**Kick-off: hair-harvesting robot with patient chair**

Hair-transplant clinics lose hours of surgeon time to taking grafts one by one from the back of the scalp. They want a robot on a wheeled cart that does the coring, and a chair that holds the patient face down beside it. We plan 30 sets a year, at an aimed cost of €60,000 a set, built and tested.

**Harvesting**
- 1,000 grafts an hour from an area 200 mm wide and 100 mm high, each within 0.3 mm of the chosen follicle.
- Punch bore 1.0 mm, at least 2,500 rpm, 20 mm stroke. Thrust 10 N for up to 0.3 s a graft.
- The surgeon sees at least 40 x 40 mm of scalp, with 0.02 mm detail.
- Whatever a graft touches is thrown away after each patient. Grafts stay moist.

**Safety**
- On a stop or power cut the punch leaves the skin by itself.
- Staff can then move the arm clear of the head within 15 s, without mains.
- IEC 60601-1 applies.

**Patient**
- 1,500 N on the seat with 300 N on the chest support. 800 N on any folding extension of the seat.
- Boarding height at most 650 mm, then at least 175 mm of powered rise.
- Chest angle adjustable by 35°. Face support adjustable by 70 mm in height and 35° in tilt. All hold without power.

**Room**
- The cart, without its arm, stands within 950 x 950 mm, handle and castors included.
- Once set up, it doesn't tip on a 5° slope with the arm in any position.
- Cart and chair together weigh at most 500 kg, and staff roll them by hand.
- 230 V clinic outlets, at most 2,000 W in all.
- The surgeon's existing console connects through an RJ45 socket.

The designer's answer:

**What the punch and the patient ask**

A thousand grafts an hour leaves 3.6 s for each. The punch itself carries almost nothing, under 0.05 kg, so the arm's real load is its own head with cameras and drives. The hard cases are a power cut with the punch in the skin, the arm stretched out from a small cart, and a heavy patient at the edge of the chair.

**An arm that weight can't swing**

A six-axis arm with level shoulder and elbow axes is the obvious choice. I estimate head, wrist, slides and tilt joint at 42 kg. At 0.8 m that is 42 x 9.81 x 0.8 = 330 N·m on the shoulder, and the arm drops if a brake is released.

I therefore use upright shoulder, elbow and yaw axes, with two 400 mm links on a lifting column. Once the cart stands level, weight turns none of them, so staff can release the shoulder and elbow brakes and push the arm aside.

Small moves between grafts shouldn't depend on long links: one arc minute at 0.8 m is already 0.23 mm. Beyond the tilt joint sit two crossed slides of 300 mm stroke each, then swing and pitch joints.

**What each axis needs and has**

- Lift: about 92 kg moves, or 900 N. The 1.9 N·m servo on a ball screw of 5 mm lead gives about 2,000 N. Two size-25 rails run in four blocks.
- Shoulder, elbow, yaw: bringing 42 kg at 1.1 m to 30°/s in 0.5 s takes about 53 N·m. They give 150, 150 and 87 N·m.
- Tilt: an estimated 114 of 150 N·m.
- Slides: the inclined one lifts at most about 20 kg, 200 N of its 600 N. The cross slide stays level.
- Swing: an estimated 27 of 40 N·m.
- Pitch: an 8 kg head, even 0.3 m off its axis, asks 24 of 40 N·m.

All six rotary joints use hollow 100:1 strain-wave reducers with their own crossed-roller bearings. Two motor sizes serve three reducer sizes, which keeps purchasing simple. A 2 N·m motor through 100:1 at 75% efficiency gives the 150 N·m.

**A punch that withdraws itself**

The graft has to travel back through the spindle, so a solid-shaft motor in line with it would block the way. The spin motor sits beside it and drives through 20:28 gears. The bore only widens: 1.0 mm in the punch, 1.6 mm in the graft tube, 2.0 mm in the hose. Punch, tube, swivel, hose and saline trap are single-use. A 1:10 taper with a draw thread locates the cartridge.

A fine-pitch screw feed would stay where it stops. A linear motor against a return spring backs out without power. The spring (0.9 mm wire, 20 coils, 0.10 N/mm) pushes with 5.6 N at rest and 8.2 N at full stroke. Thrust of 10 N therefore needs 18.2 N from a motor rated 10.4 N continuous and 28 N peak. Even if it held the full spring for the other 3.3 s of each graft, that makes √((18.2² x 0.3 + 8.2² x 3.3) / 3.6) = 9.4 N effective, so the motor copes with this duty but not with a steady push.

**Seeing the follicle**

Two 24-megapixel cameras look at the punch tip from 12° either side of a depth camera. Detail of 0.02 mm has to span two pixels, which takes 40 / 0.01 = 4,000 of them across 40 mm of scalp in both directions. A one-inch sensor of 20 megapixels has only about 3,650 rows. I therefore use one of 5,328 x 4,608 pixels, each 2.74 µm wide, with a macro lens that magnifies 0.3 times at 240 mm from flange to tip. It sees about 49 x 42 mm at 0.009 mm a pixel.

**Keeping a small cart upright**

Front feet 200 mm further out would steady the arm, but they make the cart 955 mm deep, over the limit. I put steel low at the back instead: three 20 mm ballast plates, about 25 kg together. Much more would eat into the 500 kg. Switches at the front feet keep the arm folded until the feet are down.

**Lifting an off-centre patient**

A single telescopic column would take 1,500 x 0.4 = 600 N·m when someone sits at the end of the seat. A scissor linkage carries the seat on pivots 595 mm apart when low and 426 mm when raised.

The actuator works hardest at the bottom, where the seat rises 1.82 mm for each millimetre of stroke. Patient load of 1,800 N plus the whole chair's 120 kg needs 2,977 x 1.82 = 5,420 N, against 6,000 N. At 6,000 N each 10 x 50 mm push arm sees 245 N·m, or 59 MPa through its pin hole.

The chest actuator's lever is never under 112 mm, so 3,000 N gives 336 N·m. A 300 N load at 0.5 m asks 150 N·m, and the rest is for the frame. Hand screws with 2 mm lead set the face support and lock by friction.

For the end leaf, 800 N spread along its far edge is 800 x 0.365 / 2 = 146 N·m a hinge, against 250 N·m.

**Thirty sets a year**

There are 31 different printed covers. At perhaps €20,000 a mould, tooling would be €620,000, or about €20,700 a set in the first year, a third of the cost aim. They are printed in PA12 with walls of about 3 mm and painted, most of them smoothed first. Long covers are split: link covers at mid-link, the cart's top into trays that lap 14 mm. The hood is vacuum-formed PC-ABS, open below so that it leaves the tool.

- Links are sawn 6061 box section. The forearm's two joint seats are bored in one set-up.
- The column is sawn square tube, with rail seats and both ends milled square to each other.
- Cart and chair frames are mostly laser-cut S355, welded. The lift's guide seats are milled after welding, because welding moves them.
- Joint housings are turned, with bearing seat and stator bore in one chucking.
- The arm's brackets are milled 6061 plate, and the head's main plates 7075.
- Pads are routed plywood, moulded foam and a fitted cover.

Rails, ball screws, reducers, motors, cameras, force sensor, actuators and power supplies are bought.

**Power and lines through a folding arm**

The axes together draw 21 A at rated load and 58 A at peak. At 48 V the peak is 2,780 W, more than the outlet may give. A drive battery adds up to 40 A to the 27 A that the supply is limited to, and also powers the rescue lift and brake release. An isolation transformer feeds the cart.

Five lines cross the elbow: two 8.5 mm buses, a 6.5 mm camera lead, a 4 mm hose and a 3 mm release lead. They fill 48% of its 21 mm bore. Beyond the forearm, the slides' bus, the camera lead and the hose run in outside conduits, while the tilt joint is fed through the yaw joint's bore. A hanging loop in the cart pays out as the shoulder turns, and a 20 N retractor draws it back.

**Assembly and service**

Weld the cart frame, then fit its units, the lift and the shell. Build joints and slides on the bench, then fit shoulder link, forearm, slides, wrist and head in that order, with their covers. Forearm couplers let the slides' bus, camera lead and hose part there. The front panel comes off on six screws and gives access to both batteries. The chair is built from base to pads.

**Check against the brief**

The model still lacks two changes that are needed before release: stronger leaf hinges, with screws and seat deck to match, and a cure for the swing's clash named at the end.

- 1,000 grafts an hour, 0.3 mm accuracy: to be tested. Thrust moves the tip sideways by an estimated 0.05 mm. Weight makes it sag by an estimated 0.4 mm, which calibration and cameras have to correct.
- Harvest area: the strokes exceed it. Following the curve of the head needs the arm too, so this is to be tested.
- Punch: met, 1.0 mm bore as asked, 3,000 rpm against 2,500, 25 mm stroke against 20. Thrust of 10 N met for 0.3 s a graft, not as a steady push.
- View: the field is met by calculation, 49 x 42 mm. At 0.009 mm a pixel, 0.02 mm detail spans 2.2 pixels, so the sensor has enough of them. One picture still doesn't show that detail all over: a lens fine enough for 0.02 mm keeps only about 2.7 x 0.02² / 0.00055 = 2 mm of depth sharp in green light, while a flat scalp seen 12° off square runs 40 x sin 12° = 8 mm deep. Whether pictures merged from several distances show it is to be tested, and so is sharpness.
- Single-use graft path: met. Moist grafts: the trap holds saline, but air is drawn through it, so this is to be tested.
- Punch withdrawal: the spring draws it back with 5.6 to 8.2 N, less any pull from the sled's weight. Whether that beats the skin's grip is to be tested.
- Arm clear in 15 s: 60 mm of rescue lift takes 3 s. Pushing the arm back through 100:1 reducers is to be tested.
- IEC 60601-1: to be tested.
- Seat and chest loads: the lift has a 10% force margin at the budgeted chair mass, before friction. Friction has to be worked out, and a stronger actuator chosen if it uses up the margin. Load test to follow.
- Leaves, 800 N: not met at the corners. One corner can overload a hinge: the end leaf's far corner lies 111 mm outside the nearer of two hinges 210 mm apart, so that one may have to take up to 800 x 0.365 x 321 / 210 = 446 N·m, over its 250 N·m. Before release a stronger locking hinge has to be worked out, and with it the screws and the deck: a fork's two M8 screws sit 14 mm from its inner edge, so 446 N·m would pull on them with 446 / 0.014 = 32,000 N. The leaves are then to be load-tested at one corner with the safety factor of IEC 60601-1. With rear castors 320 mm apart, inside the skirts, 800 N at the outer rear corner of a side leaf would tip the empty chair with about 210 N·m against some 240 N·m holding it, too little for someone who sits down hard. They stand 600 mm apart instead, like the front pair, on arms of the base plate. Even with the wheels turned inward, the leaf's edge lies only 119 mm outside them, so 800 x 0.119 = 95 N·m tips the chair against some 120 x 9.81 x 0.27 = 318 N·m. The end leaf asks more: its far edge can lie 452 mm behind the rear wheels, and 800 x 0.452 = 362 N·m is held only if the empty chair's centre of mass lies at least 362 / (120 x 9.81) = 0.31 m ahead of them. Its place has to be worked out, and the rear castors moved back if it is nearer. The chair is still to be load-tested.
- Boarding height 572 mm (at most 650), rise 200 mm (at least 175): met.
- Chest 40° (35° asked), face support 80 mm and 40° (70 mm and 35° asked), self-locking: met.
- Cart size, 950 x 950 mm: met, about 772 mm wide over the screw heads and about 820 mm deep with the front castors swung forward.
- Tipping: an estimated 11° with the feet down and the arm stretched toward the chair. This and the other arm positions are to be tested.
- Mass: budget 380 kg. A fuller tally reaches 439 kg, still under 500 kg. To be weighed, and rolling by hand to be tried.
- Power: about 1,600 W at the outlets at rated load, chair included. With the 48 V supply at its full 32 A the cart would come near 2,000 W, which would leave nothing for the chair. The supply is therefore limited to 27 A, or about 1,600 + 6 x 48 / 0.85 = 1,940 W in all, and the drive battery gives 31 of the 58 A at peak; that total, only 3% under the limit, and the peaks are to be tested.
- Console socket: met, RJ45 on the cart's rear panel.
- €60,000: not costed. Parts, building and testing have to be priced before release. Printed covers, sawn sections and shared motors serve it.

Trade-offs I accept: yaw turns only 84° before the slides meet the forearm, so shoulder and swing turn the head further. I don't accept a clash that is still open: in some slide positions the last 2° of swing bring the wrist cover against the cross slide's lid. The model has no limit against this yet, so the swing must be shortened by 2° or the lid trimmed. The joint boards' current readings carry a fixed gain error, which is calibrated out.

design.py (build123d, millimetres) builds the pieces and their assembly, and ends with product, the parts list, where each made piece names the folder of its shop programs. Its other words: bodies: what moves as one, the first standing still; joins: how the copies of a body hold; joints: a tree, each at 0 in the pose drawn; stops: copies that meet at the end of a range; loops: pins that close a linkage; couples: gears, screws, belts and cables; springs: their two ends; cables: drawn only; order: each copy with the way it comes from, and how far; show: about six seconds of the product at work; slings: cloth or cord fast to two bodies; bends: pressed aside as the other moves; carries: the load of its use; yearly: how many are made in a year; spec: the ratings, loads, sizes and flows of such a product; drives: what moves each axis; tools: tool points with their payload; tolerances: datums, sizes and fits that matter, by piece. Part 1 of 7:

FILE: design.py
"""Hair-harvesting robot on its cart, with the prone patient chair."""

import math
from collections import defaultdict, namedtuple
from contextlib import contextmanager
from functools import cache

from build123d import *


YEARLY = 30
SKIN = 3  # wall of printed covers
PANEL = 2  # aluminium panels
SEAM = 0.6
LEAD_IN = 0.5
SLIP = 0.04  # taken off a spigot or shaft that slides in
TIGHT = 0.04  # added to a shaft or bush that is pressed in
SNUG = 0.008  # added to a bearing's journal, k5
BOND = 0.03  # gap for retaining compound
CLEAR = {2: 2.4, 2.5: 2.9, 3: 3.4, 4: 4.5, 5: 5.5, 6: 6.6, 8: 9, 10: 11}
CAP_HEAD = {2: 3.8, 2.5: 4.5, 3: 5.5, 4: 7, 5: 8.5, 6: 10, 8: 13, 10: 16}
COUNTERBORE = {3: 6.5, 4: 7.5, 5: 9.5, 6: 11, 8: 14.5}
PILOT = 2.3  # for 2.9 screws in plastic
DOWEL, DOWEL_HOLE = 16, 10  # length of the pins, depth of their blind holes
DOWEL_POSITION = {4: 0.015, 6: 0.02}  # zone of each hole by its size, where both pins of a pair go into round ones
SKIM = 1  # depth of a seat that is milled into plate or tube


def grid(xs, ys):
    return [(x, y) for x in xs for y in ys]


def both(v, about=0):
    return (about - v, about + v)


def polar(radius, angle, about=(0, 0)):
    return (about[0] + radius * math.cos(math.radians(angle)), about[1] + radius * math.sin(math.radians(angle)))


def circle_of(count, diameter, start=0, about=(0, 0)):
    return [polar(diameter / 2, start + 360 * k / count, about) for k in range(count)]


def mirrored(half, axis=1):
    """A whole outline from one half; axis is the coordinate that changes its sign."""
    return half + [tuple(-v if k == axis else v for k, v in enumerate(c)) for c in half[::-1]]


def seen(place, point):
    """A point of a frame, in the coordinates that the frame is placed in."""
    return tuple((place * Pos(*point)).position)


# ---------------------------------------------------------------- rotary joints: z is the axis, the reducer stands on z = 0
Motor = namedtuple("Motor", "name body stator stack rotor journal race tube spigot seal_high seal_wall")  # the last two: fitted height and section of the V-ring
Gear = namedtuple("Gear", "name d pcd screw ring out_d out_pcd height pilot bolt motor")
ARM_MOTOR = Motor("Arm", body=94, stator=76, stack=25, rotor=45, journal=30, race=42, tube=24, spigot=30, seal_high=6, seal_wall=4)
WRIST_MOTOR = Motor("Wrist", body=74, stator=60, stack=16, rotor=35, journal=20, race=32, tube=14, spigot=20, seal_high=4.5, seal_wall=3)
# silk-hat strain-wave units with crossed-roller bearing, sizes 32, 25 and 20
ARM_GEAR = Gear("Arm", d=142, pcd=132, screw=5, ring=25, out_d=110, out_pcd=100, height=42, pilot=86, bolt=40, motor=ARM_MOTOR)
YAW_GEAR = Gear("Yaw", d=110, pcd=102, screw=4, ring=20, out_d=85, out_pcd=77, height=34, pilot=66, bolt=35, motor=ARM_MOTOR)
WRIST_GEAR = Gear("Wrist", d=90, pcd=84, screw=3, ring=17, out_d=70, out_pcd=62, height=29, pilot=54, bolt=30, motor=WRIST_MOTOR)
HOUSING_FLANGE, OUTPUT_FLANGE, SPIGOT, BEARING_WIDE = 6, 8, 2, 7
FRONT_WALL, STATOR_TOP, SHIELD, BRAKE, SPACER, BOARD = 9, -13, 7, 13, 25, 1.6
SHAFT_END = 5  # the rotor shaft ends so far under the reducer's top
V_RING_GRIP = 0.6  # the seal on its end is stretched so much onto the cable tube


def fixed_bolts(gear):
    return circle_of(12, gear.pcd, 15)


def output_bolts(gear, about=(0, 0)):
    return circle_of(16, gear.out_pcd, 360 / 32, about)


def output_face(gear):
    return gear.height + OUTPUT_FLANGE


def housing_end(motor):
    return STATOR_TOP - motor.stack - 5


def shield_back(motor):
    return housing_end(motor) - SHIELD


def shield_bolts(motor):
    return circle_of(4, (motor.body + motor.stator) / 2, 45)


def brake_bolts(motor):
    return circle_of(3, motor.stator - 10, 60)


def lead_hole(motor):
    return (motor.stator / 2 - 6, 0)


def brake_lead(motor):
    return (0, 4 - motor.stator / 2)


def bus_plugs(motor):
    return [polar(motor.stator / 2 - 2, angle) for angle in both(20, 180)]


LEAD_NOTCH, NOTCH_ANGLE, RELEASE_PLUG = 12, 26, (-16, -36)  # in the arm board's rim, for the leads of motor and brake; the input that lifts the brake


THIN_CONDUIT, THICK_CONDUIT, FITTING, ELBOW_RISE, ELBOW_REACH = 28.5, 42.5, 42, 22, 32
THICK_THREAD, GLAND = 32, 20
THICK_HOLE, BUTTON_HOLE = THICK_THREAD + 0.5, 22.5

# ---------------------------------------------------------------- cart: origin on the floor under the shoulder, the chair toward -y
CART_AT = Pos(502, 635, 0) * Rot(0, 0, -6)
CART_HALF, CART_FRONT, CART_CORNER = 282, -210, 60
CART_BACK = 480
CART_PLAN = [(CART_HALF, CART_FRONT, CART_CORNER), (CART_HALF, CART_BACK, CART_CORNER), (-CART_HALF, CART_BACK), (-CART_HALF, CART_FRONT, CART_CORNER)]
WING_SIDE, WING_FRONT = -484, 215
WING_PLAN = [(-CART_HALF, CART_BACK), (WING_SIDE, CART_BACK, CART_CORNER), (WING_SIDE, WING_FRONT, 26), (-CART_HALF, WING_FRONT)]
FOOTPRINT = CART_PLAN[:2] + WING_PLAN[1:] + CART_PLAN[3:]
CART_HEM, CART_LOW, CART_TOP = 128, 672, 1028
RIM_LINE = [(CART_FRONT - 10, CART_LOW, 0), (-138, CART_LOW, 25), (215, CART_TOP, 200), (CART_BACK + 10, CART_TOP, 0)]
RIM_WIDE, RIM_THICK, RIM_LIP, WELL_DEEP = 24, 8, 32, 70
DOOR_SCREW, FRONT_DOOR_SCREW = [(120, 908)], [(-115, 673)]
CART_SEAMS, REAR_SEAM = (-80, 168), -100
LAP, LAP_GAP = 14, 0.1  # each tray reaches under the next one uphill, bedded in silicone that also fills the seam
DECK_SCREWS = grid((320, 430), [900])  # the top hangs on the gussets, so that each panel comes off alone
CHANNEL_HALF, CHANNEL_WALL, CHANNEL_FLANGE = 119, 4, 22
CHANNEL_EDGE = [(CART_FRONT - 4, CART_LOW - RIM_THICK), (CART_FRONT - 4, CART_LOW + 12), (-41, 951, 40), (-41, 1043), (124, 1043)]
POD_AT, POD_HIGH, POD_WIDE, POD_DEEP, POD_WALL = (-386, WING_FRONT - 0.1, 698), 600, 136, 36, 2
CART_CONDUIT, THROAT, BELL_MOUTH = (174, -40, 768), THICK_CONDUIT + 3.5, 22  # the mouth's radius spans five corrugations
CONDUIT_ANCHOR, CONDUIT_SAG, BRACKET = (174, 225, 800), 380, 5  # a hanging loop pays out as the arm turns
FLOOR = (135, 155)
CART_CASTERS = [(-135, -180), (135, -180), (165, 400), (-365, 400)]
CART_FEET = [(-248, -178), (248, -178), (248, 448), (-450, 448), (-455, 243)]  # screwed down before the arm unfolds
FOOT_SWITCHES = [(x - math.copysign(19, x), y) for x, y in CART_FEET[:2]]  # they see the stems of raised front feet, and then the arm stays folded
BALLAST, BALLAST_THICK, BALLAST_PLATES, BALLAST_AT, BALLAST_CORNER = 240, 20, 3, (-345, 345), 55  # against the outstretched arm
PANEL_SCREW_Z = sum(FLOOR) / 2
FRONT_SCREWS, SIDE_SCREWS, REAR_SCREWS, WING_PANEL_SCREWS, FLANK_SCREW, CHEEK_SCREW = both(190), (-50, 180), (-60, 160), (-360, -140), 300, -115
PANEL_SCREWS = [("y", CART_FRONT, FRONT_SCREWS), ("y", CART_BACK, REAR_SCREWS + WING_PANEL_SCREWS), ("x", WING_SIDE, [FLANK_SCREW]),
                ("x", CART_HALF, (CHEEK_SCREW, *SIDE_SCREWS, FLANK_SCREW)), ("x", -CART_HALF, (CHEEK_SCREW, *SIDE_SCREWS))]
TOWER_HALF, TOWER, TOWER_TOP, GUSSET, GUSSET_X = 100, (128, 148), 950, 10, 95
FRAME_Z, FRAME_X, FRAME_Y = (885, 915), (-420, 220), (CART_BACK - PANEL - 10, CART_BACK - PANEL)  # the rail that carries the handle and the shell's top
HANDLE_SCREWS, FRAME_SCREWS = grid((-220, 180), [sum(FRAME_Z) / 2]), grid((-400, -130, -70), [sum(FRAME_Z) / 2])
TIE, TIE_AT = 16, (sum(TOWER) / 2, 845)  # from the tower to each side panel
SHELF, SHELF_FRONT, SHELF_CLAMPS = (321, 336), -70, [(-70, -50), (70, 100)]
COLUMN, COLUMN_WALL, COLUMN_Z, COLUMN_PLATE = 180, 10, (560, 1205), 20
COLUMN_SCREWS = grid(both((COLUMN - COLUMN_WALL) / 2), (-70, 0, 70))
COLUMN_DOWELS, NUT_FLOAT = grid(both((COLUMN - COLUMN_WALL) / 2), [35]), 0.4  # the nut finds its screw before its bolts are tightened
DOWEL_SLOT = (7, 5 + SLIP)  # length and width; in foot and head one dowel locates, and the other only clocks
COLUMN_CLAMPS = grid(both(25), (COLUMN_Z[0] + 12, COLUMN_Z[1] - 12))  # it is bolted down here while its seats and ends are milled
COLLAR_HALF, COLLAR_FRONT, COLLAR_Z = 114, -140, (1068, 1241)
HAND_HOLE, HAND_HOLE_Z = 104, 1134  # to the shoulder's board, under the collar
COLLAR_SCREWS = grid([50], (1110, 1170))
LIFT_RANGE = (-150, 100)
LIFT_RAIL_X, LIFT_RAIL_Z, LIFT_RAIL_LONG, LIFT_BLOCK_Z = 55, 880, 600, (725, 895)
LIFT_RAIL, LIFT_BLOCK, LIFT_RAIL_HOLES, LIFT_BLOCK_HOLES = 23, 48, range(-270, 271, 60), grid(both(17.5), both(17.5))  # size-25 profile rail
LIFT_STOP_Z, LIFT_STOP = 810, 40
LIFT_STOP_SCREWS = grid([0], both(10, LIFT_STOP_Z))
LIFT_DOGS = [(0, LIFT_STOP_Z - travel - math.copysign((LIFT_STOP + CAP_HEAD[8]) / 2, travel)) for travel in LIFT_RANGE]
BELL_D, BELL_FLANGE, BELL_SEAT, BELL_Z, BELL_BOLTS = 82, 112, SHELF[1] - SKIM, (262, 345), circle_of(4, 98, 45)
LIFT_KEY = (both(2), (3.5, 7.5), (300, 312))  # DIN 6885 A 4 x 4 x 12
SERVO, SERVO_LONG, SERVO_PILOT, SERVO_BOLTS = 60, 150, 50, circle_of(4, 70, 45)  # 60 mm servo flange
THRUST_WIDE, LIFT_NUT, LIFT_CLAMPS = 16, 36, grid([11], (283, 307))
LIFT_KEEPERS, LIFT_NUT_BOLTS = circle_of(2, 42), circle_of(4, 47, 45)
# length, width, height and place of the units on the cart's floor
CABINET = {"Transformer": (120, 230, 230, (-170, 97)), "Drive supply": (127, 278, 84, (185, -25)), "Logic supply": (100, 90, 40, (0, 225)),
           "Battery": (180, 76, 166, (0, -140)), "Controller": (120, 110, 55, (185, 260)), "Safety relay": (90, 70, 95, (0, 365)),
           "Computer": (210, 180, 200, (-330, 340)), "Vacuum pump": (70, 130, 95, (-155, 320)), "Drive battery": (130, 100, 150, (-177, -108)),
           "Fuse block": (90, 34, 80, (-165, 438)), "Brake chopper": (80, 40, 50, (215, 375))}
EAR, SOCKETS, CASTER_TRAIL = 8, 8, 30
TRANSFORMER_FOOT, TRANSFORMER_BOLTS = (274, 4), grid(both(44), both(127))  # the toroid, 210 across and 100 thick, stands on edge
RETRACTOR_AT, RETRACTOR, RETRACTOR_SCREWS = (174, 160), 70, grid(both(45), [0])  # it draws the conduit's loop back down
EARTH_AT, EARTH_TAG, FAN_AT = (140, 385), 10, (20, 760)
FAN_SCREWS = grid(both(52.5, FAN_AT[0]), both(52.5, FAN_AT[1]))  # 120 mm fan
INLET_AT, PANEL_EARTH, STOP_BUTTON_AT, RESCUE_BUTTON_AT, RELEASE_BUTTON_AT = (120, 260), [(60, 240)], (-385, 270), (-325, 270), (-445, 270)
CHAIR_SOCKET, PENDANT_SOCKET, CONSOLE_SOCKET, PLUG = (170, 330), (-65, 640), (170, 400), 40  # on the rear panel
DISPLAY_Y, DISPLAY_Z, DISPLAY_DEEP = (265, 375), (888, 944), 20
PENDANT, PENDANT_AT = (170, 130, 30), (-378, 390)

# ---------------------------------------------------------------- arm: each link along its own x, z from the floor
LINK, DRUM = 400, 214
SHOULDER_POSE, ELBOW_POSE, YAW_POSE, TILT_POSE = -26, -130, 181, 28
YAW_RANGE = (-4, 80)  # all that is free, from the cross barrel at the forearm to the cross bed at the elbow; shoulder and swing turn the head further
UPPER_ARM_AT = CART_AT * Rot(0, 0, SHOULDER_POSE)
FOREARM_AT = UPPER_ARM_AT * Pos(LINK, 0, 0) * Rot(0, 0, ELBOW_POSE)
UPPER_BEAM, FORE_BEAM = (140, 160, 10, 62), (150, 100, 8, 70)  # width, height, wall, overhang
SHOULDER_Z = COLUMN_Z[1] + COLUMN_PLATE + HOUSING_FLANGE
UPPER_BEAM_Z = SHOULDER_Z + output_face(ARM_GEAR)
ELBOW_Z = UPPER_BEAM_Z + UPPER_BEAM[1] + output_face(ARM_GEAR)
FORE_BEAM_Z = ELBOW_Z + HOUSING_FLANGE
UPPER_COVER_Z, FORE_COVER_Z = (1247, 1448), (1460, 1610)
COVER_SCREWS = [(115, -40), (175, 40), (LINK - 175, -40), (LINK - 115, 40)]
BELLY_SCREWS = grid((150, LINK - 98), both(DRUM / 2 - 7))
BELLY_CONDUIT, FLANK_CONDUIT = (315, -40), (265, 1560)
PORT_HALF, PORT_SCREWS = 28, grid(both(16), [FLANK_CONDUIT[1] - 40])  # the conduits end on the beam, and the cover lifts off past them
COUPLER_X, COUPLER_Z = 104, FORE_BEAM_Z + FORE_BEAM[1] - FORE_BEAM[2] - 11  # the lines part inside the forearm, by the elbow's window
COUPLERS = {"Bus coupler": (18, 60, -22), "Camera coupler": (16, 60, 2), "Hose coupler": (10, 32, 22)}  # diameter, length, y
TILT_Z, YOKE_TOP, YOKE_HALF, CHEEK = 1361, 14, 55, 20
YOKE_AT = FOREARM_AT * Pos(LINK, 0, TILT_Z) * Rot(0, 0, YAW_POSE)
STAGE_AT = YOKE_AT * Rot(0, -TILT_POSE, 0)
YOKE_FACE = ELBOW_Z - output_face(YAW_GEAR) - TILT_Z
YOKE_SCREWS, YOKE_BOLTS = grid((-47.5, -34.5, 34.5, 47.5), [0]), [at for at in output_bolts(YAW_GEAR) if abs(at[1]) > CHEEK / 2]
TILT_Y = -CHEEK / 2 - HOUSING_FLANGE
TILT_ARM, CUP_HIGH, CUP_BOLTS = 16, 86, circle_of(2, 126, 30) + circle_of(2, 126, 150)  # the cup leaves 30 over the board for the mated plugs and their wires
TILT_ARM_Y = (TILT_Y - output_face(ARM_GEAR) - TILT_ARM / 2, CHEEK / 2 + CUP_HIGH + 2 + TILT_ARM / 2)
CUP_LEAD, CUP_PORT, CUP_PORTS = (0, -61), 22, [polar(35, angle) for angle in (-22, 22, 180)]  # a port over each Micro-Fit plug
SADDLE, SADDLE_HALF = 12, 44

# ---------------------------------------------------------------- slides: x along the travel toward the motor, the back at z = 0
BED_ENDS, BED_HALF, BED_HIGH, BED_FLOOR, BED_WALL, BED_TAIL = (-256, 456), 64, 48, 10, 5, 34
LID_TOP, LID_SEAM, LID_EDGE, CAP_RISE, CAP_STEP, CAP_BLEND, LID_TAB = 58, 96, 7, 12, 7.5, 16, (255, 38)
SLOT_HALF, SLOT_SIDE, STRIP_HALF, STROKE = 219, 35.5, 25.5, 150
RAIL_Y, RAIL_LONG, RAIL_HOLES, RAIL_BLOCK_X, RAIL_BLOCK_HOLES = 41, 460, range(-210, 211, 60), 45, both(13)  # size-15 profile rail
RAIL, RAIL_SHOULDER = 15, (380, 28, 2)  # length, inner edge and height of the rib that the master rail is set against
WINGS, FIN_TOP, FIN_Y, FIN = (BED_FLOOR + 24, BED_FLOOR + 31), 60, 30.5, 8
FIN_SCREWS = grid((-30, 0, 30), both(FIN_Y))
WING_SCREWS = grid(both(RAIL_BLOCK_X), [y + hole for y in both(RAIL_Y) for hole in RAIL_BLOCK_HOLES])
SCREW_Z, NUT_SEAT, NUT_FLANGE = 32, (-20, 12), 10
NUT_BOLTS, NUT_BLOCK_FOOT = circle_of(4, 38, 45), SCREW_Z - 20
SLIDE_NUT, THRUST_RACE, TAIL_RACE = 28, 32, 26
END_BLOCK, END_BLOCK_HALF = (197, 243), 22
END_BLOCK_BOLTS, SLIDE_KEEPERS = grid((205, 220), both(16)), circle_of(2, 39, 45, (0, SCREW_Z))
STRIP_SCREWS, LID_SCREWS = grid([204], both(14)), grid([228], both(14))
MOTOR_X, GEAR_HEAD = 390, 44
SLIDE_CLAMPS = grid([8], (MOTOR_X - 65, MOTOR_X - 43))
MOTOR_SCREWS, BARREL_SCREWS = grid(both(22, MOTOR_X), both(31)), grid((350, 388), both(55))
BUFFER, SENSOR_AT = 10, (187.5, -14)  # it senses a screw head of the nut, 2.5 before the buffer
BUFFERS = [(NUT_SEAT[0] - STROKE - BUFFER / 2, 0), (NUT_SEAT[1] + NUT_FLANGE + STROKE + BUFFER / 2, 0)]
SLIDE_BARREL, CROSS_BARREL, CROSS_HALF, CROSS_SKIRT = (283, -135), (298, -225), 75, 28  # inner end, back
SLIDE_CONDUITS, CROSS_CONDUITS = [(378, 25), (338, 25)], [(348, -55), (394, -60)]
ELBOW_LEANS = (20, 20)
FUSE, FUSE_AT = (44, 14, 14), (380, 0, CROSS_BARREL[1] + SKIN)  # guards the thin bus to wrist and head
CROSS_POSE, SLIDE_POSE, ADAPTER, CROSS_PAD = 140, -29, 16, 82
CROSS_ORIGIN = (-120, 184, 52)
SLIDE_ORIGIN = (CROSS_ORIGIN[0] - FIN_TOP - ADAPTER, 0, 91)
CROSS_AT = Location(Plane(CROSS_ORIGIN, x_dir=(0, -1, 0), z_dir=(-1, 0, 0)))
SLIDE_AT = Pos(*SLIDE_ORIGIN) * Rot(0, -90, 0)
CROSS_MOUNT, SLIDE_MOUNT = grid((54, 282), both(24)), grid((-130, 50), both(24))
TILT_ARM_X = [CROSS_ORIGIN[1] - y for y in TILT_ARM_Y]
DRIVEN_ARM_SCREWS, DRIVEN_ARM_DOWELS, IDLE_ARM_SCREWS = grid(TILT_ARM_X[:1], (-33, 0, 33)), grid(TILT_ARM_X[:1], both(17)), grid(TILT_ARM_X[1:], both(17))

# ---------------------------------------------------------------- wrist: origin on the swing axis, level with the pitch axis
WRIST_ORIGIN, WRIST_REACH = (-322, -50, 114), 335
WRIST_AT = STAGE_AT * Pos(*WRIST_ORIGIN)
HUB_AT = Pos(-WRIST_REACH, 0, 0) * Rot(0, 5, 0)
HEAD_AT = WRIST_AT * Pos(-WRIST_REACH, 0, 0) * Rot(0, 3, 0)
SWING_Z, SWING_SHELF, SWING_BACK, CRANK, SWING_CAP, SWING_CUP_FOOT = -23, 18, 10, 20, 16, -118
FIN_FACE = SLIDE_ORIGIN[0] - FIN_TOP - WRIST_ORIGIN[0]
SWING_FIN_SCREWS = [(y - WRIST_ORIGIN[1], SLIDE_ORIGIN[2] + SLIDE_POSE + x - WRIST_ORIGIN[2]) for x, y in FIN_SCREWS]
SHELF_TOP = SWING_Z - HOUSING_FLANGE
SWING_SHELF_SCREWS = grid((-28, 2, 36, 64), [SHELF_TOP - SWING_SHELF / 2])
SWING_CUP_SCREWS, SWING_CAP_SCREWS = [(22, -47), (22, 47)], [(-30, -58), (14, -58)]
CRANK_Z = SWING_Z + output_face(WRIST_GEAR)
CRANK_FOOT, CRANK_OUTSIDE, CRANK_LAP = CRANK_Z + CRANK - 40, -202, (-150, -70)  # beyond the reducer the crank is twice as deep
WRIST_ARM_Y, WRIST_ARM_BACK = (-177, -158), -194  # between hub and lap the arm is twice as thick
CRANK_SCREWS, CRANK_DOWELS = grid((-136, -98), both(10, CRANK_Z)), grid([-117], both(12, CRANK_Z))
WRIST_ARM_SCREWS, WRIST_ARM_DOWELS = ([seen(HUB_AT.inverse(), (x, 0, z))[::2] for x, z in points] for points in (CRANK_SCREWS, CRANK_DOWELS))
TUB_PLAN = [(66, -208, 4), (258, -208, 80), (326, -170, 40), (372, -98, 6), (281, -98, 6), (281, -152, 20), (66, -152, 4)]
TUB_Z, TUB_SCREWS = (5, 82), [(-117, -195), (-30, -135)]
TUB_LID_SCREWS, WRIST_CONDUITS = [(98, -200), (170, -200), (345, -128)], [(306, -128), (212, -180)]
HUB_R, HUB_Y, HUB_FACE, RING, DOME = 56, (-181, -152), -198, 72, 44
HUB_SCREWS, HUB_WELL = circle_of(3, 36, 60), -189

# ---------------------------------------------------------------- head: origin on the pitch axis, the needle points along -x
HOOD_AT = Pos(-179, 0, 194) * Rot(0, 28.5, 0)  # the plane in which hood and band meet
HOOD_WALL, HOOD_SEAM = 2.7, 0.15
HOOD_FULL, HOOD_ROOT, HOOD_RAKE, HOOD_EDGE = 2.8, 45, 2, 7
# x, half width, height of the crown
HOOD_ROWS = [(-30, 119, 132), (30, 128, 161), (90, 137, 182), (150, 145, 194), (210, 150, 197), (270, 151, 190), (330, 150, 174),
             (385, 147, 149), (432, 143, 116), (468, 138, 76), (494, 132, 32), (510, 126, -14)]
HOOD_FRONT = Rot(0, HOOD_RAKE, 0)
ARCH_AT, ARCH_D = (18, -8), 262
BAND_SIDE = [(-145, 260), (-207, 145, 20), (-55, 57, 14), (-49, -82, 8), (300, -82), (300, 260)]
BAND_SPLIT, BAND_FLOOR = 60, -82
WINDOW_HALF, VISOR, VISOR_MARGIN = 95, 2, 8
HOOD_SCREWS, HOOD_TAIL_ROW = grid(both(70), [14]), 10.4
PITCH_Y = WRIST_ARM_Y[1] + output_face(WRIST_GEAR)
CHASSIS_Y = (PITCH_Y + HOUSING_FLANGE, PITCH_Y + HOUSING_FLANGE + 10)
HEAD_FLOOR = (-70, -60)
HEAD_FLOOR_SCREWS, BAND_SCREWS = grid((0, 65, 130), [sum(HEAD_FLOOR) / 2]), grid((20, 150), (-70, 22))
GUARD_R, GUARD_SCREWS = 80, [(0, 62), (62, 36)]
NEEDLE_Z, NEEDLE_TIP, SPINDLE_NOSE, SPINDLE_RACE, FEED = -4, -150, -102, 16, 25
TAPER_MOUTH, TAPER_LONG, TAPER, NOSE_THREAD = 8.2, 20, 1 / 10, 10  # the thread behind the taper draws the cartridge into it
SPINDLE_D, SPINDLE_BORE, JOURNAL, SPINDLE_FLATS = 12, 5, 8.002, (10, -69, -61)  # the journals k5, at its low end; across the flats, from, to
VIEW_AT = Pos(NEEDLE_TIP, 0, NEEDLE_Z) * Rot(0, 28.5, 0)  # the cameras look down its z at the needle's tip
CAMERA, CAMERA_RANGE, LENS_FRONT, STEREO = 29, 240, 188, (-12, 0, 12)
CAMERA_SCREWS = [(0, CAMERA_RANGE + 8), (0, CAMERA_RANGE + 30)]
BRIDGE_X, BRIDGE_Z, BRIDGE_SCREWS = (CAMERA / 2, CAMERA / 2 + 10), (228, 280), (240, 268)
FORCE_AT, FORCE_D, FORCE_HIGH = (105, -20), 45, 16
FORCE_SCREWS = circle_of(3, 34, 90, FORCE_AT)
TOOL_SCREWS = [polar(17, angle, FORCE_AT) for angle in (180, 270, 0)]
FEED_BASE = (HEAD_FLOOR[1] + FORCE_HIGH, HEAD_FLOOR[1] + FORCE_HIGH + 6)
FEED_BLOCK_X, FEED_BLOCK, FEED_RAIL, FEED_RAIL_HOLES = 40, 30, (0, 75), grid((7.5, 27.5, 47.5, 67.5), [0])  # size-9 miniature rail
FEED_BLOCK_SCREWS = grid(both(5, FEED_BLOCK_X), both(7.5))
FEED_BUFFER = 8  # it catches the sled that the spring throws back when power fails
FEED_DOGS = [(FEED_BLOCK_X + (FEED_BLOCK + FEED_BUFFER) / 2, 9), (FEED_BLOCK_X - FEED - (FEED_BLOCK + FEED_BUFFER) / 2, 9)]
SLED_Z, SPINDLE_BOSS, UNION_WALL, SLED_BACK = (FEED_BASE[1] + 10, FEED_BASE[1] + 15), (-58, -20), (14, 22), (54, 60)
SLED_SET_SCREWS = grid((sum(SPINDLE_BOSS) / 2, sum(UNION_WALL) / 2), [0])
GEAR_MODULE, PINION_TEETH, WHEEL_TEETH, GEAR_X, BACKLASH = 1, 20, 28, (-18, -12), 0.1
SPIN_MOTOR_Z = NEEDLE_Z + GEAR_MODULE * (PINION_TEETH + WHEEL_TEETH) / 2
SPIN_MOTOR_SCREWS, SPIN_MOTOR_D, SPIN_MOTOR_FACE, SPIN_MOTOR_BACK = grid(both(5), [0]), 16, -26, -68
SPIN_LEADS, LEAD_HOOK = (3, 2.5), 12  # high-flex leads for phases and Hall sensors; the radius on which they turn back behind the motor
LEAD_TIE_X, LEAD_TIE_Y, LEAD_TIE_STRAP = both(2.4, -45), 17, 1.2
FEED_MOTOR_X, FEED_MOTOR_Z, FEED_MOTOR_SCREWS = (90, 160), -16, grid((135, 152), [0])
RETURN_SPRING = dict(wire=0.9, outer=15, active_coils=20, free_length=110, fitted_length=55)
NEEDLE_DRIVERS, POSITION_PLUG, PRESSURE_PLUG = [(25, 68), (115, 68)], (0, 4), (0, -4)
SWITCH, SWITCH_AT = (80, 50, 24), Pos(58, CHASSIS_Y[1], 145) * Rot(-90, 0, 62)  # it joins the three cameras to one lead
SWITCH_SCREWS = grid(both(SWITCH[0] / 2 + 5), [0])
# All that a graft touches is single-use, and its bore only widens: punch, graft tube, union, hose, trap.
PUNCH, PUNCH_BORE, PUNCH_END, GRAFT_TUBE, GRAFT_BORE, HOSE_BORE = 1.2, 1, NEEDLE_TIP + 23, 2.5, 1.6, 2
UNION_X, GRAFT_TUBE_END = (2, 32), 17
TRAP_AXIS, TRAP_X, TRAP_D, TRAP_INLET = (-78, 80), (-66, -24), 26, -36  # just inside the window, where two fingers pull it off
VALVE_X, VALVE_SCREWS = (-22, -2), grid([-12], (98, 112))
BRIDGE_DOWELS, HEAD_FLOOR_DOWELS = (233, 275), grid((20, 110), [sum(HEAD_FLOOR) / 2])

# ---------------------------------------------------------------- chair: the product's frame, the head toward -x
BASE_Z, BASE_HALF, BASE_BACK, LOBE_ROOT, SKIRT_TOP, SHEET = (100, 110), 206, 800, 168, 202, 2
LOBE = [(LOBE_ROOT, BASE_HALF + SHEET), (146, BASE_HALF + SHEET + 6, 25), (40, 356, 50), (-92, 356, 62), (-126, 200, 45), (-48, 122)]
LOBE_SCREWS = [(-82, 230), (54, 296)]
CHAIR_CASTERS = [(-62, -300), (-62, 300), (755, -300), (755, 300)]
CASTER_ARMS, CASTER_ARM_END = (710, BASE_BACK), 330  # the base plate reaches out to the rear pair, against tipping over a side leaf
STEP_X, STEP_EDGE, STEP = (428, 652), -286, 6
STEP_SCREWS, SKIRT_SCREWS, END_SCREWS = grid((460, 620), (-185, -160)), (-200, 0, 200), both(110)
BELLOWS_PLAN = mirrored([(16, 128, 20), (34, 172, 20), (92, 210, 30), (BASE_BACK, 210, 20)])
BELLOWS_Z = (SKIRT_TOP, 250)
TRACK_Y, BAR, BAR_WIDE, SHAFT, BUSH, WASHER = (132, 144), 12, 50, 20, 23, 2
END_PLAY = 0.5  # at each flanged bush in a welded frame
SET_PLAY, SET_COLLAR = 0.1, (32, 12)  # scissor arms and collars are set to the bushes on their shafts; the collars' diameter and width
SCISSOR, SCISSOR_X, SCISSOR_Z, CHAIR_LIFT = 680, 90, (142, 472), 200
SCISSOR_ANGLES = [math.degrees(math.asin((SCISSOR_Z[1] - SCISSOR_Z[0] + rise) / SCISSOR)) for rise in (0, CHAIR_LIFT)]
SLOT_ENDS = [SCISSOR_X + polar(SCISSOR, angle)[0] for angle in SCISSOR_ANGLES[::-1]]
LIFT_EYE, PUSH_AT, EYE, PIN, LUG = (150, 140), 204, 28, 10, 10
DECK_Z, DECK_X, DECK_HALF = (506, 514), (8, 802), 170
APRON_X, APRON_FOOT, APRON_LEDGE, APRON_SCREWS = (14, 790), BELLOWS_Z[1], 484, grid((-360, 0, 360), [497])
TOE_GAP = 50  # under the post cover with the chair right down, ISO 13854
POST_X, POST_FOOT, POST_SCREWS = (-52, 85), 256, grid((-34, 0), [290])
KIDNEY = [(-196, 600, 34), (-92, 580, 20), (-18, 492, 8), (-74, 434, 8), (-130, 512, 40), (-198, 518, 36)]
KIDNEY_SCREWS = [(-92, 541), (-66, 513), (-40, 485)]
CHEST_PIVOT, CHEST_RANGE, CHEEK_Y = (-160, 560), (-30, 10), (84, 90)
CHEST_EYES = ((45, 310), (-235, 465))
CHEST_AT = Pos(-76, 0, 618) * Rot(0, 50, 0)
CHEST_PLAN = [(-418, 562), (-418, 500, 10), (-368, 474, 60), (-268, 436, 90), (-190, 458, 80), (-92, 492), (-92, 612), (-205, 742, 8), (-273, 770, 13), (-258, 690, 12)]
CHEST_SCREW, CHEST_LEVER, CHEST_FLANGE, CHEEK_HOLE = (-50, -32), (-140, -40), 58, (-329, 568)
CHEST_PLAY = 1  # between the plate and each cheek; shims under the clamps take up what welding and folding leave of it
TILT_SCREW_Z, BULKHEADS, NUT_X, CROSSHEAD, GUIDE_Y, GUIDE = 526, (-416, -104), -235, 30, 38, 12
NUT_SCREWS, SMALL_BUSH, PIVOT, LINK_BAR, COLLAR_CLAMP = circle_of(2, 32), 12, 10, 6, [(8.5, 5)]
REST_AT, REST_Y, REST_RODS, REST_ROD = Pos(-232, 0, 489) * Rot(0, -37.5, 0), 304, (-22, 40), 20
REST_TRAY, REST_TRAY_INSET = 4, 16  # welded on both bars, under the whole pad
DOUBLER, DOUBLER_PLAN = 10, [(-290, 514, 8), (-290, 446, 6), (-255, 444, 20), (-188, 464, 40), (-116, 490, 8), (-116, 514, 8)]  # inside each cheek, from the cross bar past both rest bars
CRADLE_PIVOT, CRADLE_POSE, CRADLE_RANGE, CRADLE_LUG = (-256, 749), 21, (-33, 7), (-167, -55)
CRADLE_AT = Pos(CRADLE_PIVOT[0], 0, CRADLE_PIVOT[1]) * Rot(0, CRADLE_POSE, 0)
RIB_Y, RIB_SCREWS = (72, 82), (-150, -60)
CRADLE_PLAN = mirrored([(-268, 114, 112), (2, 114, 40)])
CRADLE_BASE, CRADLE_TOP, RISE_RANGE = (14, 22), (89, 99), (-24, 56)
RISE_ROD, ROD_SOCKET, BALL_BUSH, BUSH_FLANGE, BUSH_SPACER, BUSH_BOLTS = 16, 2, 28, 48, 13, circle_of(4, 38, 45)  # LMF16L
RISE_STOP, NUT_BODY, SCREW_BUSH, CHEST_PLATE, RISE_CLAMP = CRADLE_BASE[0] - BUSH_SPACER - 6 - RISE_RANGE[1], 22, 18, 3, [(11, 5)]
RISE_SCREW, RISE_RODS, FACE_AT, FACE_D = (-238, 0), grid((-205, -55), both(46)), (-130, 0), 110
RISE_BEARING, RISE_WASHER = 8, 1.6  # widths; a screw and washer clamp the bearing on the lead screw's end
SLEEVE_SCREWS = [(x + a, y + b) for x, y in RISE_RODS for a, b in BUSH_BOLTS]
CUSHION_AT, CUSHION_R, CUSHION_END, CUSHION_HIGH = -162, (44, 142), -62, 70
HALO_AT, HALO_R, HALO_Z, HALO_TOP, HALO_POSTS = -172, (126, 150), 184, 190, grid([-78], both(152))
REEL_COVER, REEL_COVER_SCREWS = ((-114, -34), (115, 186), 1.5), [(-86, 173), (-43, 147), (-43, 173)]  # x, y, thickness
ANCHOR_SCREWS, REEL_AT, STRAP_SCREWS = grid((-95, -45), [104]), (-92, 138), (-128, -18)
PLY, VINYL, PAD_EDGE, PIPING, T_NUT = 12, 1, 14, 3, 7.5
LEAF_AXIS_Z, SIDE_AXIS_Y, END_AXIS_X, LEAF_HINGES, DECK_HINGE_SCREWS = 495, 180, 812, both(196), grid(both(12), [19])
KNUCKLE, HINGE_HALF, HINGE_PIN, BLADE = 22, 22, 14, (-6, 4)
SIDE_DROPS, END_DROPS = (-60, -175), (-60, -195, -330)  # the blades run under the whole pad, and are bolted to its T-nuts here
SEAT_X, END_HINGES, LEAF_STOP = 402, both(105), 14
LUG_HIGH, ACTUATOR_TUBE, ACTUATOR_ROD, CONTROL_BOX = 30, 205, 228, (130, 100, 60, 370)
MAINS_GLAND, LINK_GLAND, CHAIR_EARTH = (462, -25), (462, 25), (420, -80)  # ahead of all that the scissor's running shaft sweeps
CHAIR_STOP = (-255, 640)  # in the far cheek, by the operator's hand
KNOB_Z, ANCHOR_EDGE, WEBBING, WEBBING_WIDE, CHEST_PAD_AT = -52, 160, 1.5, 25, (-106, 92)
TILT_WHEEL, RISE_WHEEL, WHEEL_SCREW = (80, 36, 26), (63, 28, 14), [(0, 6)]  # diameter, height, grip
# The straps hang unfastened: x, z and their twist about the plumb line
LONG_STRAP = [(0, 10, 0), (0, -12, 0), (2, -30, 45), (3, -55, 90), (1, -150, 85), (0, -195, 45), (2, -214, 0), (-4, -236, 0), (-18, -254, 45), (-32, -272, 90), (-39, -380, 90), (-41, -495, 80)]
BUCKLE = [(-8, -246, 4), (40, -214, 6), (30, -199, 6), (-18, -231, 4)]
STRAP_TAIL = [(0, 0, 0), (0, -12, 0), (0, -45, 40), (0, -80, 80), (0, -110, 90)]
SHORT_STRAP = [(0, 10, 0), (0, -12, 0), (3, -30, 45), (6, -50, 80), (10, -123, 70), (18, -180, 35), (27, -235, 0)]
# along the neck: x, underside, top, half width
HEAD_ROWS = [(-240, 214, 226, 5), (-234, 188, 252, 27), (-216, 163, 281, 48), (-185, 140, 303, 64), (-145, 128, 311, 68), (-100, 130, 304, 65), (-60, 141, 280, 55), (-25, 146, 246, 46),
             (15, 146, 232, 42), (45, 128, 240, 52), (62, 116, 244, 61)]
EAR_AT = (-104, 204)
Pad = namedtuple("Pad", "plan high screws reliefs hole relief", defaults=[(), 3, 9])


def oblong(long, wide, corner, x=0):
    return mirrored([(x - long / 2, wide / 2, corner), (x + long / 2, wide / 2, corner)])


SIDE_PAD_DROP, END_PAD_DROP = -120, -190
# over the tips of the hinges' screws
SEAT_RELIEFS = [at for a, b in DECK_HINGE_SCREWS for at in grid([x + a for x in LEAF_HINGES], both(SIDE_AXIS_Y - b)) + grid([END_AXIS_X - SEAT_X - b], [y + a for y in END_HINGES])]
PADS = {
    "seat": Pad(oblong(804, 352, 42), 58, grid((-360, -120, 120, 360), both(96)), SEAT_RELIEFS),
    "side": Pad(oblong(760, 178, 24), 42, [(x, z - SIDE_PAD_DROP) for x, z in grid(LEAF_HINGES, SIDE_DROPS)], hole=T_NUT),
    "end": Pad(oblong(432, 350, 40), 48, [(x, z - END_PAD_DROP) for x, z in grid(END_HINGES, END_DROPS)], hole=T_NUT),
    "chest": Pad(oblong(212, 156, 22), 52, grid(both(50), (-55, -22))),
    "rest": Pad(oblong(272, 184, 28), 42, grid(both(90), both(50)), hole=T_NUT),
    "face": Pad(mirrored([(CUSHION_AT - CUSHION_R[1], CUSHION_R[1], CUSHION_R[1]), (CUSHION_END, CUSHION_R[1], 20), (CUSHION_END, CUSHION_R[0], 20), (CUSHION_AT - CUSHION_R[0], CUSHION_R[0], CUSHION_R[0])]),
                CUSHION_HIGH, grid((-180, -105), both(88)), [RISE_SCREW], relief=16),
    "chin": Pad(oblong(74, 176, 20, -20), 50, grid([-28], both(45))),
}

# ---------------------------------------------------------------- features
ADD, CUT, KEEP = Mode.ADD, Mode.SUBTRACT, Mode.INTERSECT
WAYS = {"+x": (1, 0, 0), "-x": (-1, 0, 0), "+y": (0, 1, 0), "-y": (0, -1, 0), "+z": (0, 0, 1), "-z": (0, 0, -1)}
CENTRE = [(0, 0)]


def across(axis, level):
    """The sketch plane square to an axis. Its coordinates are (y, z), (x, z) or (x, y)."""
    return {"x": Plane.YZ.offset(level), "y": Plane.XZ.offset(-level), "z": Plane.XY.offset(level)}[axis]


def spot(axis, level, point):
    return {"x": (level, *point), "y": (point[0], level, point[1]), "z": (*point, level)}[axis]


def outline(corners):
    """A face through corners (a, b) or (a, b, radius)."""
    points, bends = [Vector(*c[:2]) for c in corners], []
    for k, corner in enumerate(corners):
        here = points[k]
        back, on = (points[k - 1] - here).normalized(), (points[(k + 1) % len(points)] - here).normalized()
        radius, half = corner[2] if len(corner) > 2 else 0, math.radians(back.get_angle(on)) / 2
        if radius:
            reach, inward = radius / math.tan(half), radius / math.sin(half) - radius
            bends.append((here + back * reach, here + (back + on).normalized() * inward, here + on * reach))
        else:
            bends.append((here,))
    edges = []
    for bend, following in zip(bends, bends[1:] + bends[:1]):
        if len(bend) > 1:
            edges.append(Edge.make_three_point_arc(*bend))
        if (following[0] - bend[-1]).length > 1e-6:
            edges.append(Edge.make_line(bend[-1], following[0]))
    return Face(Wire(edges))


def prism(shape, start, end, axis="z", mode=ADD, inset=0):
    """Sketches an outline, and extrudes it from start to end along the axis."""
    with BuildSketch(across(axis, start)) as sketch:
        add(outline(shape) if isinstance(shape, list) else shape)
        if inset:
            offset(amount=-inset, kind=Kind.INTERSECTION)
    extrude(sketch.sketch, end - start, dir=WAYS["+" + axis], mode=mode)


def block(xs, ys, zs, radius=0, axis="z", mode=ADD):
    """A block between limits; its edges along the axis are rounded."""
    (a0, a1), (b0, b1), along = {"x": (ys, zs, xs), "y": (xs, zs, ys), "z": (xs, ys, zs)}[axis]
    prism([(a0, b0, radius), (a1, b0, radius), (a1, b1, radius), (a0, b1, radius)], *along, axis, mode)


def boss(diameter, start, end, at=CENTRE, axis="z", mode=ADD):
    with BuildSketch(across(axis, start)) as sketch:
        with Locations(*map(tuple, at)):
            Circle(diameter / 2)
    extrude(sketch.sketch, end - start, dir=WAYS["+" + axis], mode=mode)


def holes(diameter, start, end, at=CENTRE, axis="z"):
    boss(diameter, start, end, at, axis, CUT)


def seat(diameter, start, end, at=CENTRE, axis="z"):
    """A bore that fits, with a lead-in at start."""
    holes(diameter, start, end, at, axis)
    with Locations(*[facing(("+" if start > end else "-") + axis, spot(axis, start, p)) for p in at]):
        Cone(diameter / 2 - LEAD_IN, diameter / 2 + LEAD_IN, 2 * LEAD_IN, align=(Align.CENTER, Align.CENTER, Align.MAX), mode=CUT)


def counterbores(size, start, end, at, axis="z"):
    """Holes for cap screws whose heads lie 1 below the face at start."""
    holes(CLEAR[size], start, end, at, axis)
    holes(COUNTERBORE[size], start, start + math.copysign(size + 1, end - start), at, axis)


def countersinks(size, start, end, at, axis="z"):
    """Holes for ISO 10642 screws."""
    way = ("+" if start > end else "-") + axis
    with Locations(*[facing(way, spot(axis, start, p)) for p in at]):
        Cone(size / 2, 1.12 * size, 0.62 * size, align=(Align.CENTER, Align.CENTER, Align.MAX), mode=CUT)
    holes(CLEAR[size], start, end, at, axis)


def turned(profile, mode=ADD):
    """Revolves corners (diameter, z) or (diameter, z, chamfer) about z."""
    corners, points = [Vector(c[0] / 2, c[1]) for c in profile], []
    for k, here in enumerate(corners):
        sides = (corners[k - 1], corners[(k + 1) % len(corners)])
        points += [here + (s - here).normalized() * profile[k][2] for s in sides] if len(profile[k]) > 2 else [here]
    with BuildSketch(Plane.XZ) as sketch:
        add(outline([(p.X, p.Y) for p in points]))
    revolve(sketch.sketch, Axis.Z, mode=mode)

def facing(way, point=(0, 0, 0)):
    """The place at a point whose z looks along a way."""
    return Pos(*point) * Rot(*{"+x": (0, 90, 0), "-x": (0, -90, 0), "+y": (-90, 0, 0), "-y": (90, 0, 0), "+z": (0, 0, 0), "-z": (180, 0, 0)}[way])


def crowned(plan, start, end, radius, inset=0):
    """A prism along z whose edges at the end are rounded."""
    with BuildPart() as part:
        prism(plan, start, end, inset=inset)
        fillet(part.edges().group_by(Axis.Z)[-1 if end > start else 0], radius)
    return part.part


def sleeve(outside, inside, start, end):
    with BuildPart() as part:
        turned([(inside, start), (outside, start), (outside, end), (inside, end)])
    return part.part


# ---------------------------------------------------------------- the list of pieces
ALU, ALU_SHEET, STEEL, STAINLESS = "aluminium 6061-T6", "aluminium 5052-H32", "structural steel S355", "stainless steel 304"
WHITE, GREY, SLATE, BLACK, CREAM = "#e4e5e6 paint", "#73787d paint", "#8d94a8 paint", "black plastic", "#d9d6c0 plastic"
PIECES = {}


def title(function):
    return function.__name__.removeprefix("make_").replace("_", " ").capitalize()


def made(material, finish, **more):
    def listed(function):
        PIECES[title(function)] = {"folder": function.__name__.removeprefix("make_"), "material": material, "finish": finish, **more}
        return cache(function)
    return listed


def bought(name, grams=None, finish="steel", **more):
    def listed(function):
        PIECES[title(function)] = {"bought": name, **({"grams": grams, "finish": finish} if grams else {}), **more}
        return cache(function)
    return listed


def threads(size, start, end, at=CENTRE, axis="z", male=False, pitch=None):
    pitch = pitch or {2: 0.4, 2.5: 0.45, 3: 0.5, 4: 0.7, 5: 0.8, 6: 1, 8: 1.25, 10: 1.5, 12: 1.75, 16: 2}[size]
    return [{"male": male, "d": size, "pitch": pitch, "from": spot(axis, start, p), "to": spot(axis, end, p)} for p in at]


def dowel_holes(size, level, at, axis="z"):
    return {"features": [{"at": spot(axis, level, p), "d": size, "size": "H7", "position": DOWEL_POSITION[size]} for p in at]}


SCREW_STANDARDS = {"Cap": "ISO4762 M", "Button": "ISO7380 M", "Countersunk": "ISO10642 M", "Set": "ISO4026 M", "Tapping": "TAPPING "}


def screw_name(kind, size, length):
    name = f"{kind} screw {'' if kind == 'Tapping' else 'M'}{size}x{length}"
    PIECES[name] = {"bought": f"{SCREW_STANDARDS[kind]}{size}x{length}"}
    return name


def make_screw(kind, size, length):
    head, top = {
        "Cap": ([(CAP_HEAD.get(size), 0), (CAP_HEAD.get(size), size)], size),
        "Button": ([(1.9 * size, 0), (1.9 * size, 0.15 * size), (size, 0.55 * size)], 0.55 * size),
        "Countersunk": ([(2.24 * size, 0)], 0),
        "Set": ([], 0),
        "Tapping": ([(1.9 * size, 0), (1.9 * size, 0.45 * size), (1.2 * size, 0.75 * size)], 0.75 * size),
    }[kind]
    with BuildPart() as part:
        turned([(0, -length), (size, -length), (size, -0.62 * size if kind == "Countersunk" else 0), *head, (0, top)])
        prism(circle_of(6, 0.66 * size), top, top - 0.45 * size, mode=CUT)
    return part.part


def make_dowel(size):
    with BuildPart() as part:
        turned([(0, 0), (size, 0, 0.4), (size, DOWEL, 0.4), (0, DOWEL)])
    return part.part


def hexagon_nut(thread, flats, start, end):
    with BuildPart() as part:
        prism(circle_of(6, flats / math.cos(math.pi / 6)), start, end)
        holes(thread, start, end)
    return part.part


# ---------------------------------------------------------------- rotary joints
def joint_housing(gear):
    motor, end = gear.motor, housing_end(gear.motor)
    spigot, body = gear.pilot - 2 - SLIP, motor.body - SLIP
    with BuildPart() as part:
        turned([(motor.race - 4, SPIGOT), (spigot, SPIGOT, LEAD_IN), (spigot, 0), (gear.d, 0), (gear.d, -HOUSING_FLANGE), (body, -HOUSING_FLANGE), (body, end, LEAD_IN),
                (motor.stator, end, LEAD_IN), (motor.stator, STATOR_TOP), (motor.stator - 4, STATOR_TOP), (motor.stator - 4, -FRONT_WALL),
                (motor.race + BOND, -FRONT_WALL, LEAD_IN), (motor.race + BOND, BEARING_WIDE - FRONT_WALL), (motor.race - 4, BEARING_WIDE - FRONT_WALL)])
        holes(CLEAR[gear.screw], -HOUSING_FLANGE, 0, fixed_bolts(gear))
        holes(3, end, end + 9, shield_bolts(motor))
    return part.part


def output_flange(gear):
    motor, face, recess = gear.motor, output_face(gear), gear.height - SHAFT_END + gear.motor.seal_high
    with BuildPart() as part:
        turned([(motor.tube, recess, LEAD_IN), (motor.tube + 10, recess), (motor.tube + 10, gear.height - SPIGOT),
                (gear.pilot - SLIP, gear.height - SPIGOT, LEAD_IN), (gear.pilot - SLIP, gear.height), (gear.out_d, gear.height), (gear.out_d, face),
                (motor.spigot - SLIP, face), (motor.spigot - SLIP, face + 3, LEAD_IN), (motor.tube, face + 3, LEAD_IN)])
        holes(CLEAR[gear.screw], gear.height, face, output_bolts(gear))
    return part.part


def rotor_shaft(gear):
    motor, back, seat = gear.motor, shield_back(gear.motor), gear.motor.journal - 1 + TIGHT
    journal, rear = motor.journal, housing_end(motor) + SPIGOT
    with BuildPart() as part:
        turned([(motor.tube + 1, gear.height - SHAFT_END), (seat, gear.height - SHAFT_END, LEAD_IN), (seat, gear.height - 16), (journal + SNUG, gear.height - 16), (journal + SNUG, -FRONT_WALL), (journal + 3, -FRONT_WALL),
                (journal + 3, rear), (journal + SNUG, rear), (journal + SNUG, back - 1), (seat, back - 1), (seat, back - BRAKE - 1), (journal - 2, back - BRAKE - 1),
                (journal - 2, back - BRAKE - 5, LEAD_IN), (motor.tube + 1, back - BRAKE - 5)])
    return part.part


def bearing_shield(motor):
    end, back, seat = housing_end(motor), shield_back(motor), housing_end(motor) + SPIGOT - BEARING_WIDE
    with BuildPart() as part:
        turned([(motor.race + BOND, end + SPIGOT, LEAD_IN), (motor.stator - SLIP, end + SPIGOT, LEAD_IN), (motor.stator - SLIP, end), (motor.body - 1, end), (motor.body - 1, back),
                (motor.race - 4, back), (motor.race - 4, seat), (motor.race + BOND, seat)])
        holes(CLEAR[3], back, end, shield_bolts(motor))
        holes(3, back, end + SPIGOT, brake_bolts(motor))
        holes(6.5, back, end + SPIGOT, [lead_hole(motor)])
    return part.part


def tube_ends(gear):
    return shield_back(gear.motor) - SPACER - 2, output_face(gear) + 2


def cable_tube(gear):
    return sleeve(gear.motor.tube - SLIP, gear.motor.tube - 2, *tube_ends(gear))


def shaft_seal(motor):
    """It keeps the reducer's grease from motor and brake."""
    outside, lip = motor.race - 4 + TIGHT, motor.journal + SNUG
    with BuildPart() as part:
        turned([(outside, -SPIGOT, 0.3), (outside, SPIGOT), (outside - 2, SPIGOT), (outside - 3, 0), (lip + 1.5, SPIGOT), (lip, SPIGOT - 0.5), (lip + 2, 0.5 - SPIGOT), (outside - 2, 0.5 - SPIGOT), (outside - 2, -SPIGOT)])
    return part.part


def tube_seal(motor):
    """It grips the cable tube, and its lip runs on the rotor shaft's end at z = 0."""
    bore = motor.tube - V_RING_GRIP
    outside = bore + 2 * motor.seal_wall
    with BuildPart() as part:
        turned([(bore, motor.seal_high), (outside, motor.seal_high), (outside, 2.5), (bore + 2.5, 2), (bore + 4.5, 0.4), (bore + 3.5, 0), (bore, 1.8)])
    return part.part


def tube_bush(motor):
    """It centres the cable tube's free end, and the output encoder on it, in the rotor shaft."""
    end = shield_back(motor) - BRAKE - 5
    return sleeve(motor.tube + 1 - SLIP, motor.tube + SLIP, end, end + 8)


def flexspline(gear):
    with BuildPart() as part:
        turned([(gear.pilot - 2, 0), (gear.d, 0), (gear.d, gear.ring, LEAD_IN), (gear.out_d + 0.1, gear.ring), (gear.out_d + 0.1, 3), (gear.pilot - 0.2, 3), (gear.pilot - 0.2, gear.height - 4), (gear.pilot - 2, gear.height - 4)])
        holes(CLEAR[gear.screw], 0, gear.ring, fixed_bolts(gear))
    return part.part


def circular_spline(gear):
    with BuildPart() as part:
        add(sleeve(gear.out_d, gear.pilot, 3.1, gear.height))
        holes(gear.screw, gear.height - 14, gear.height, output_bolts(gear))
    return part.part


def spline_threads(gear):
    return threads(gear.screw, gear.height, gear.height - 14, output_bolts(gear))


def wave_generator(gear):
    return sleeve(gear.pilot - 2.1, gear.motor.journal - 1, gear.height - 16, gear.height - SHAFT_END)


def stator(motor):
    foot = STATOR_TOP - motor.stack
    with BuildPart() as part:
        turned([(motor.rotor + 1, STATOR_TOP + 2.5, 1), (motor.stator - 6, STATOR_TOP + 2.5, 1), (motor.stator - 6, STATOR_TOP), (motor.stator - SLIP, STATOR_TOP),
                (motor.stator - SLIP, foot + 2), (motor.stator - 6, foot + 2), (motor.stator - 6, foot, 1), (motor.rotor + 1, foot, 1)])
    return part.part


def rotor(motor):
    return sleeve(motor.rotor, motor.journal + 3 + SLIP, STATOR_TOP - motor.stack, STATOR_TOP)


def brake(motor):
    back = shield_back(motor)
    with BuildPart() as part:
        add(sleeve(motor.stator - 3, motor.journal + 8, back - BRAKE, back))
        holes(motor.stator - 17, back - 5.2, back - 2.8)
        holes(CLEAR[3], back - BRAKE, back, brake_bolts(motor))
        block((lead_hole(motor)[0] - 2.2, motor.stator), both(4), (back - BRAKE, back), mode=CUT)
    return part.part


def brake_disc(motor):
    back = shield_back(motor)
    with BuildPart() as part:
        boss(motor.journal + 7, back - BRAKE + 2, back - 1)
        boss(motor.stator - 18, back - 5, back - 3)
        holes(motor.journal - 1, back - BRAKE, back)
    return part.part


def motor_ring(motor):
    top, bore = shield_back(motor) - BRAKE - 1, motor.journal - 2 + SLIP
    with BuildPart() as part:
        turned([(bore, top), (motor.journal + 15, top), (motor.journal + 15, top - 8), (motor.journal + 8, top - 8), (motor.journal + 8, top - 4), (bore, top - 4)])
    return part.part


def output_ring(motor):
    top = shield_back(motor) - BRAKE - 6
    return sleeve(motor.journal + 4, motor.tube, top - 3, top)


def driver_board(motor):
    with BuildPart() as part:
        boss(motor.body - 0.5, 0, BOARD)
        holes(motor.tube + 2, 0, BOARD)
        holes(3.2, 0, BOARD, shield_bolts(motor))
    return part.part


def inner_ring(bore, outside, width):
    return sleeve(bore + 0.32 * (outside - bore), bore, 0, width)


def outer_ring(bore, outside, width):
    return sleeve(outside, bore + 0.32 * (outside - bore) + 0.4, 0, width)


ARM_REDUCER, YAW_REDUCER, WRIST_REDUCER = (f"strain wave reducer SHG-{size}-100-2SH, hollow wave generator bored {gear.motor.journal - 1} H7 to order, with crossed-roller bearing, lip seal and face O-rings"
                                           for size, gear in ((32, ARM_GEAR), (25, YAW_GEAR), (20, WRIST_GEAR)))
ARM_FRAMELESS, WRIST_FRAMELESS = "frameless motor 76 x 25, 48 V 400 W, 2 N m", "frameless motor 60 x 16, 48 V 100 W, 0.55 N m"
ARM_BRAKE, WRIST_BRAKE = "spring-applied brake 48 V 8 W, 3.2 N m", "spring-applied brake 48 V 5 W, 1.3 N m"


@made(ALU, "black anodised aluminium")
def make_arm_housing():
    return joint_housing(ARM_GEAR)


@made(ALU, "black anodised aluminium")
def make_yaw_housing():
    return joint_housing(YAW_GEAR)


@made(ALU, "black anodised aluminium")
def make_wrist_housing():
    return joint_housing(WRIST_GEAR)


@made(ALU, "aluminium")
def make_arm_output_flange():
    return output_flange(ARM_GEAR)


@made(ALU, "aluminium")
def make_yaw_output_flange():
    return output_flange(YAW_GEAR)


@made(ALU, "aluminium")
def make_wrist_output_flange():
    return output_flange(WRIST_GEAR)


@made("alloy steel 42CrMo4", "steel")
def make_arm_rotor_shaft():
    return rotor_shaft(ARM_GEAR)


@made("alloy steel 42CrMo4", "steel")
def make_yaw_rotor_shaft():
    return rotor_shaft(YAW_GEAR)


@made("alloy steel 42CrMo4", "steel")
def make_wrist_rotor_shaft():
    return rotor_shaft(WRIST_GEAR)


@made(ALU, "aluminium")
def make_arm_cable_tube():
    return cable_tube(ARM_GEAR)


@made(ALU, "aluminium")
def make_yaw_cable_tube():
    return cable_tube(YAW_GEAR)


@made(ALU, "aluminium")
def make_wrist_cable_tube():
    return cable_tube(WRIST_GEAR)


@made(ALU, "aluminium")
def make_arm_bearing_shield():
    return bearing_shield(ARM_MOTOR)


@made(ALU, "aluminium")
def make_wrist_bearing_shield():
    return bearing_shield(WRIST_MOTOR)


@made("FR4", "green plastic")
def make_arm_driver_board():
    with BuildPart() as part:
        add(driver_board(ARM_MOTOR))
        holes(LEAD_NOTCH, 0, BOARD, [polar((ARM_MOTOR.body - 0.5) / 2, -NOTCH_ANGLE)])
    return part.part


@made("FR4", "green plastic")
def make_wrist_driver_board():
    return driver_board(WRIST_MOTOR)
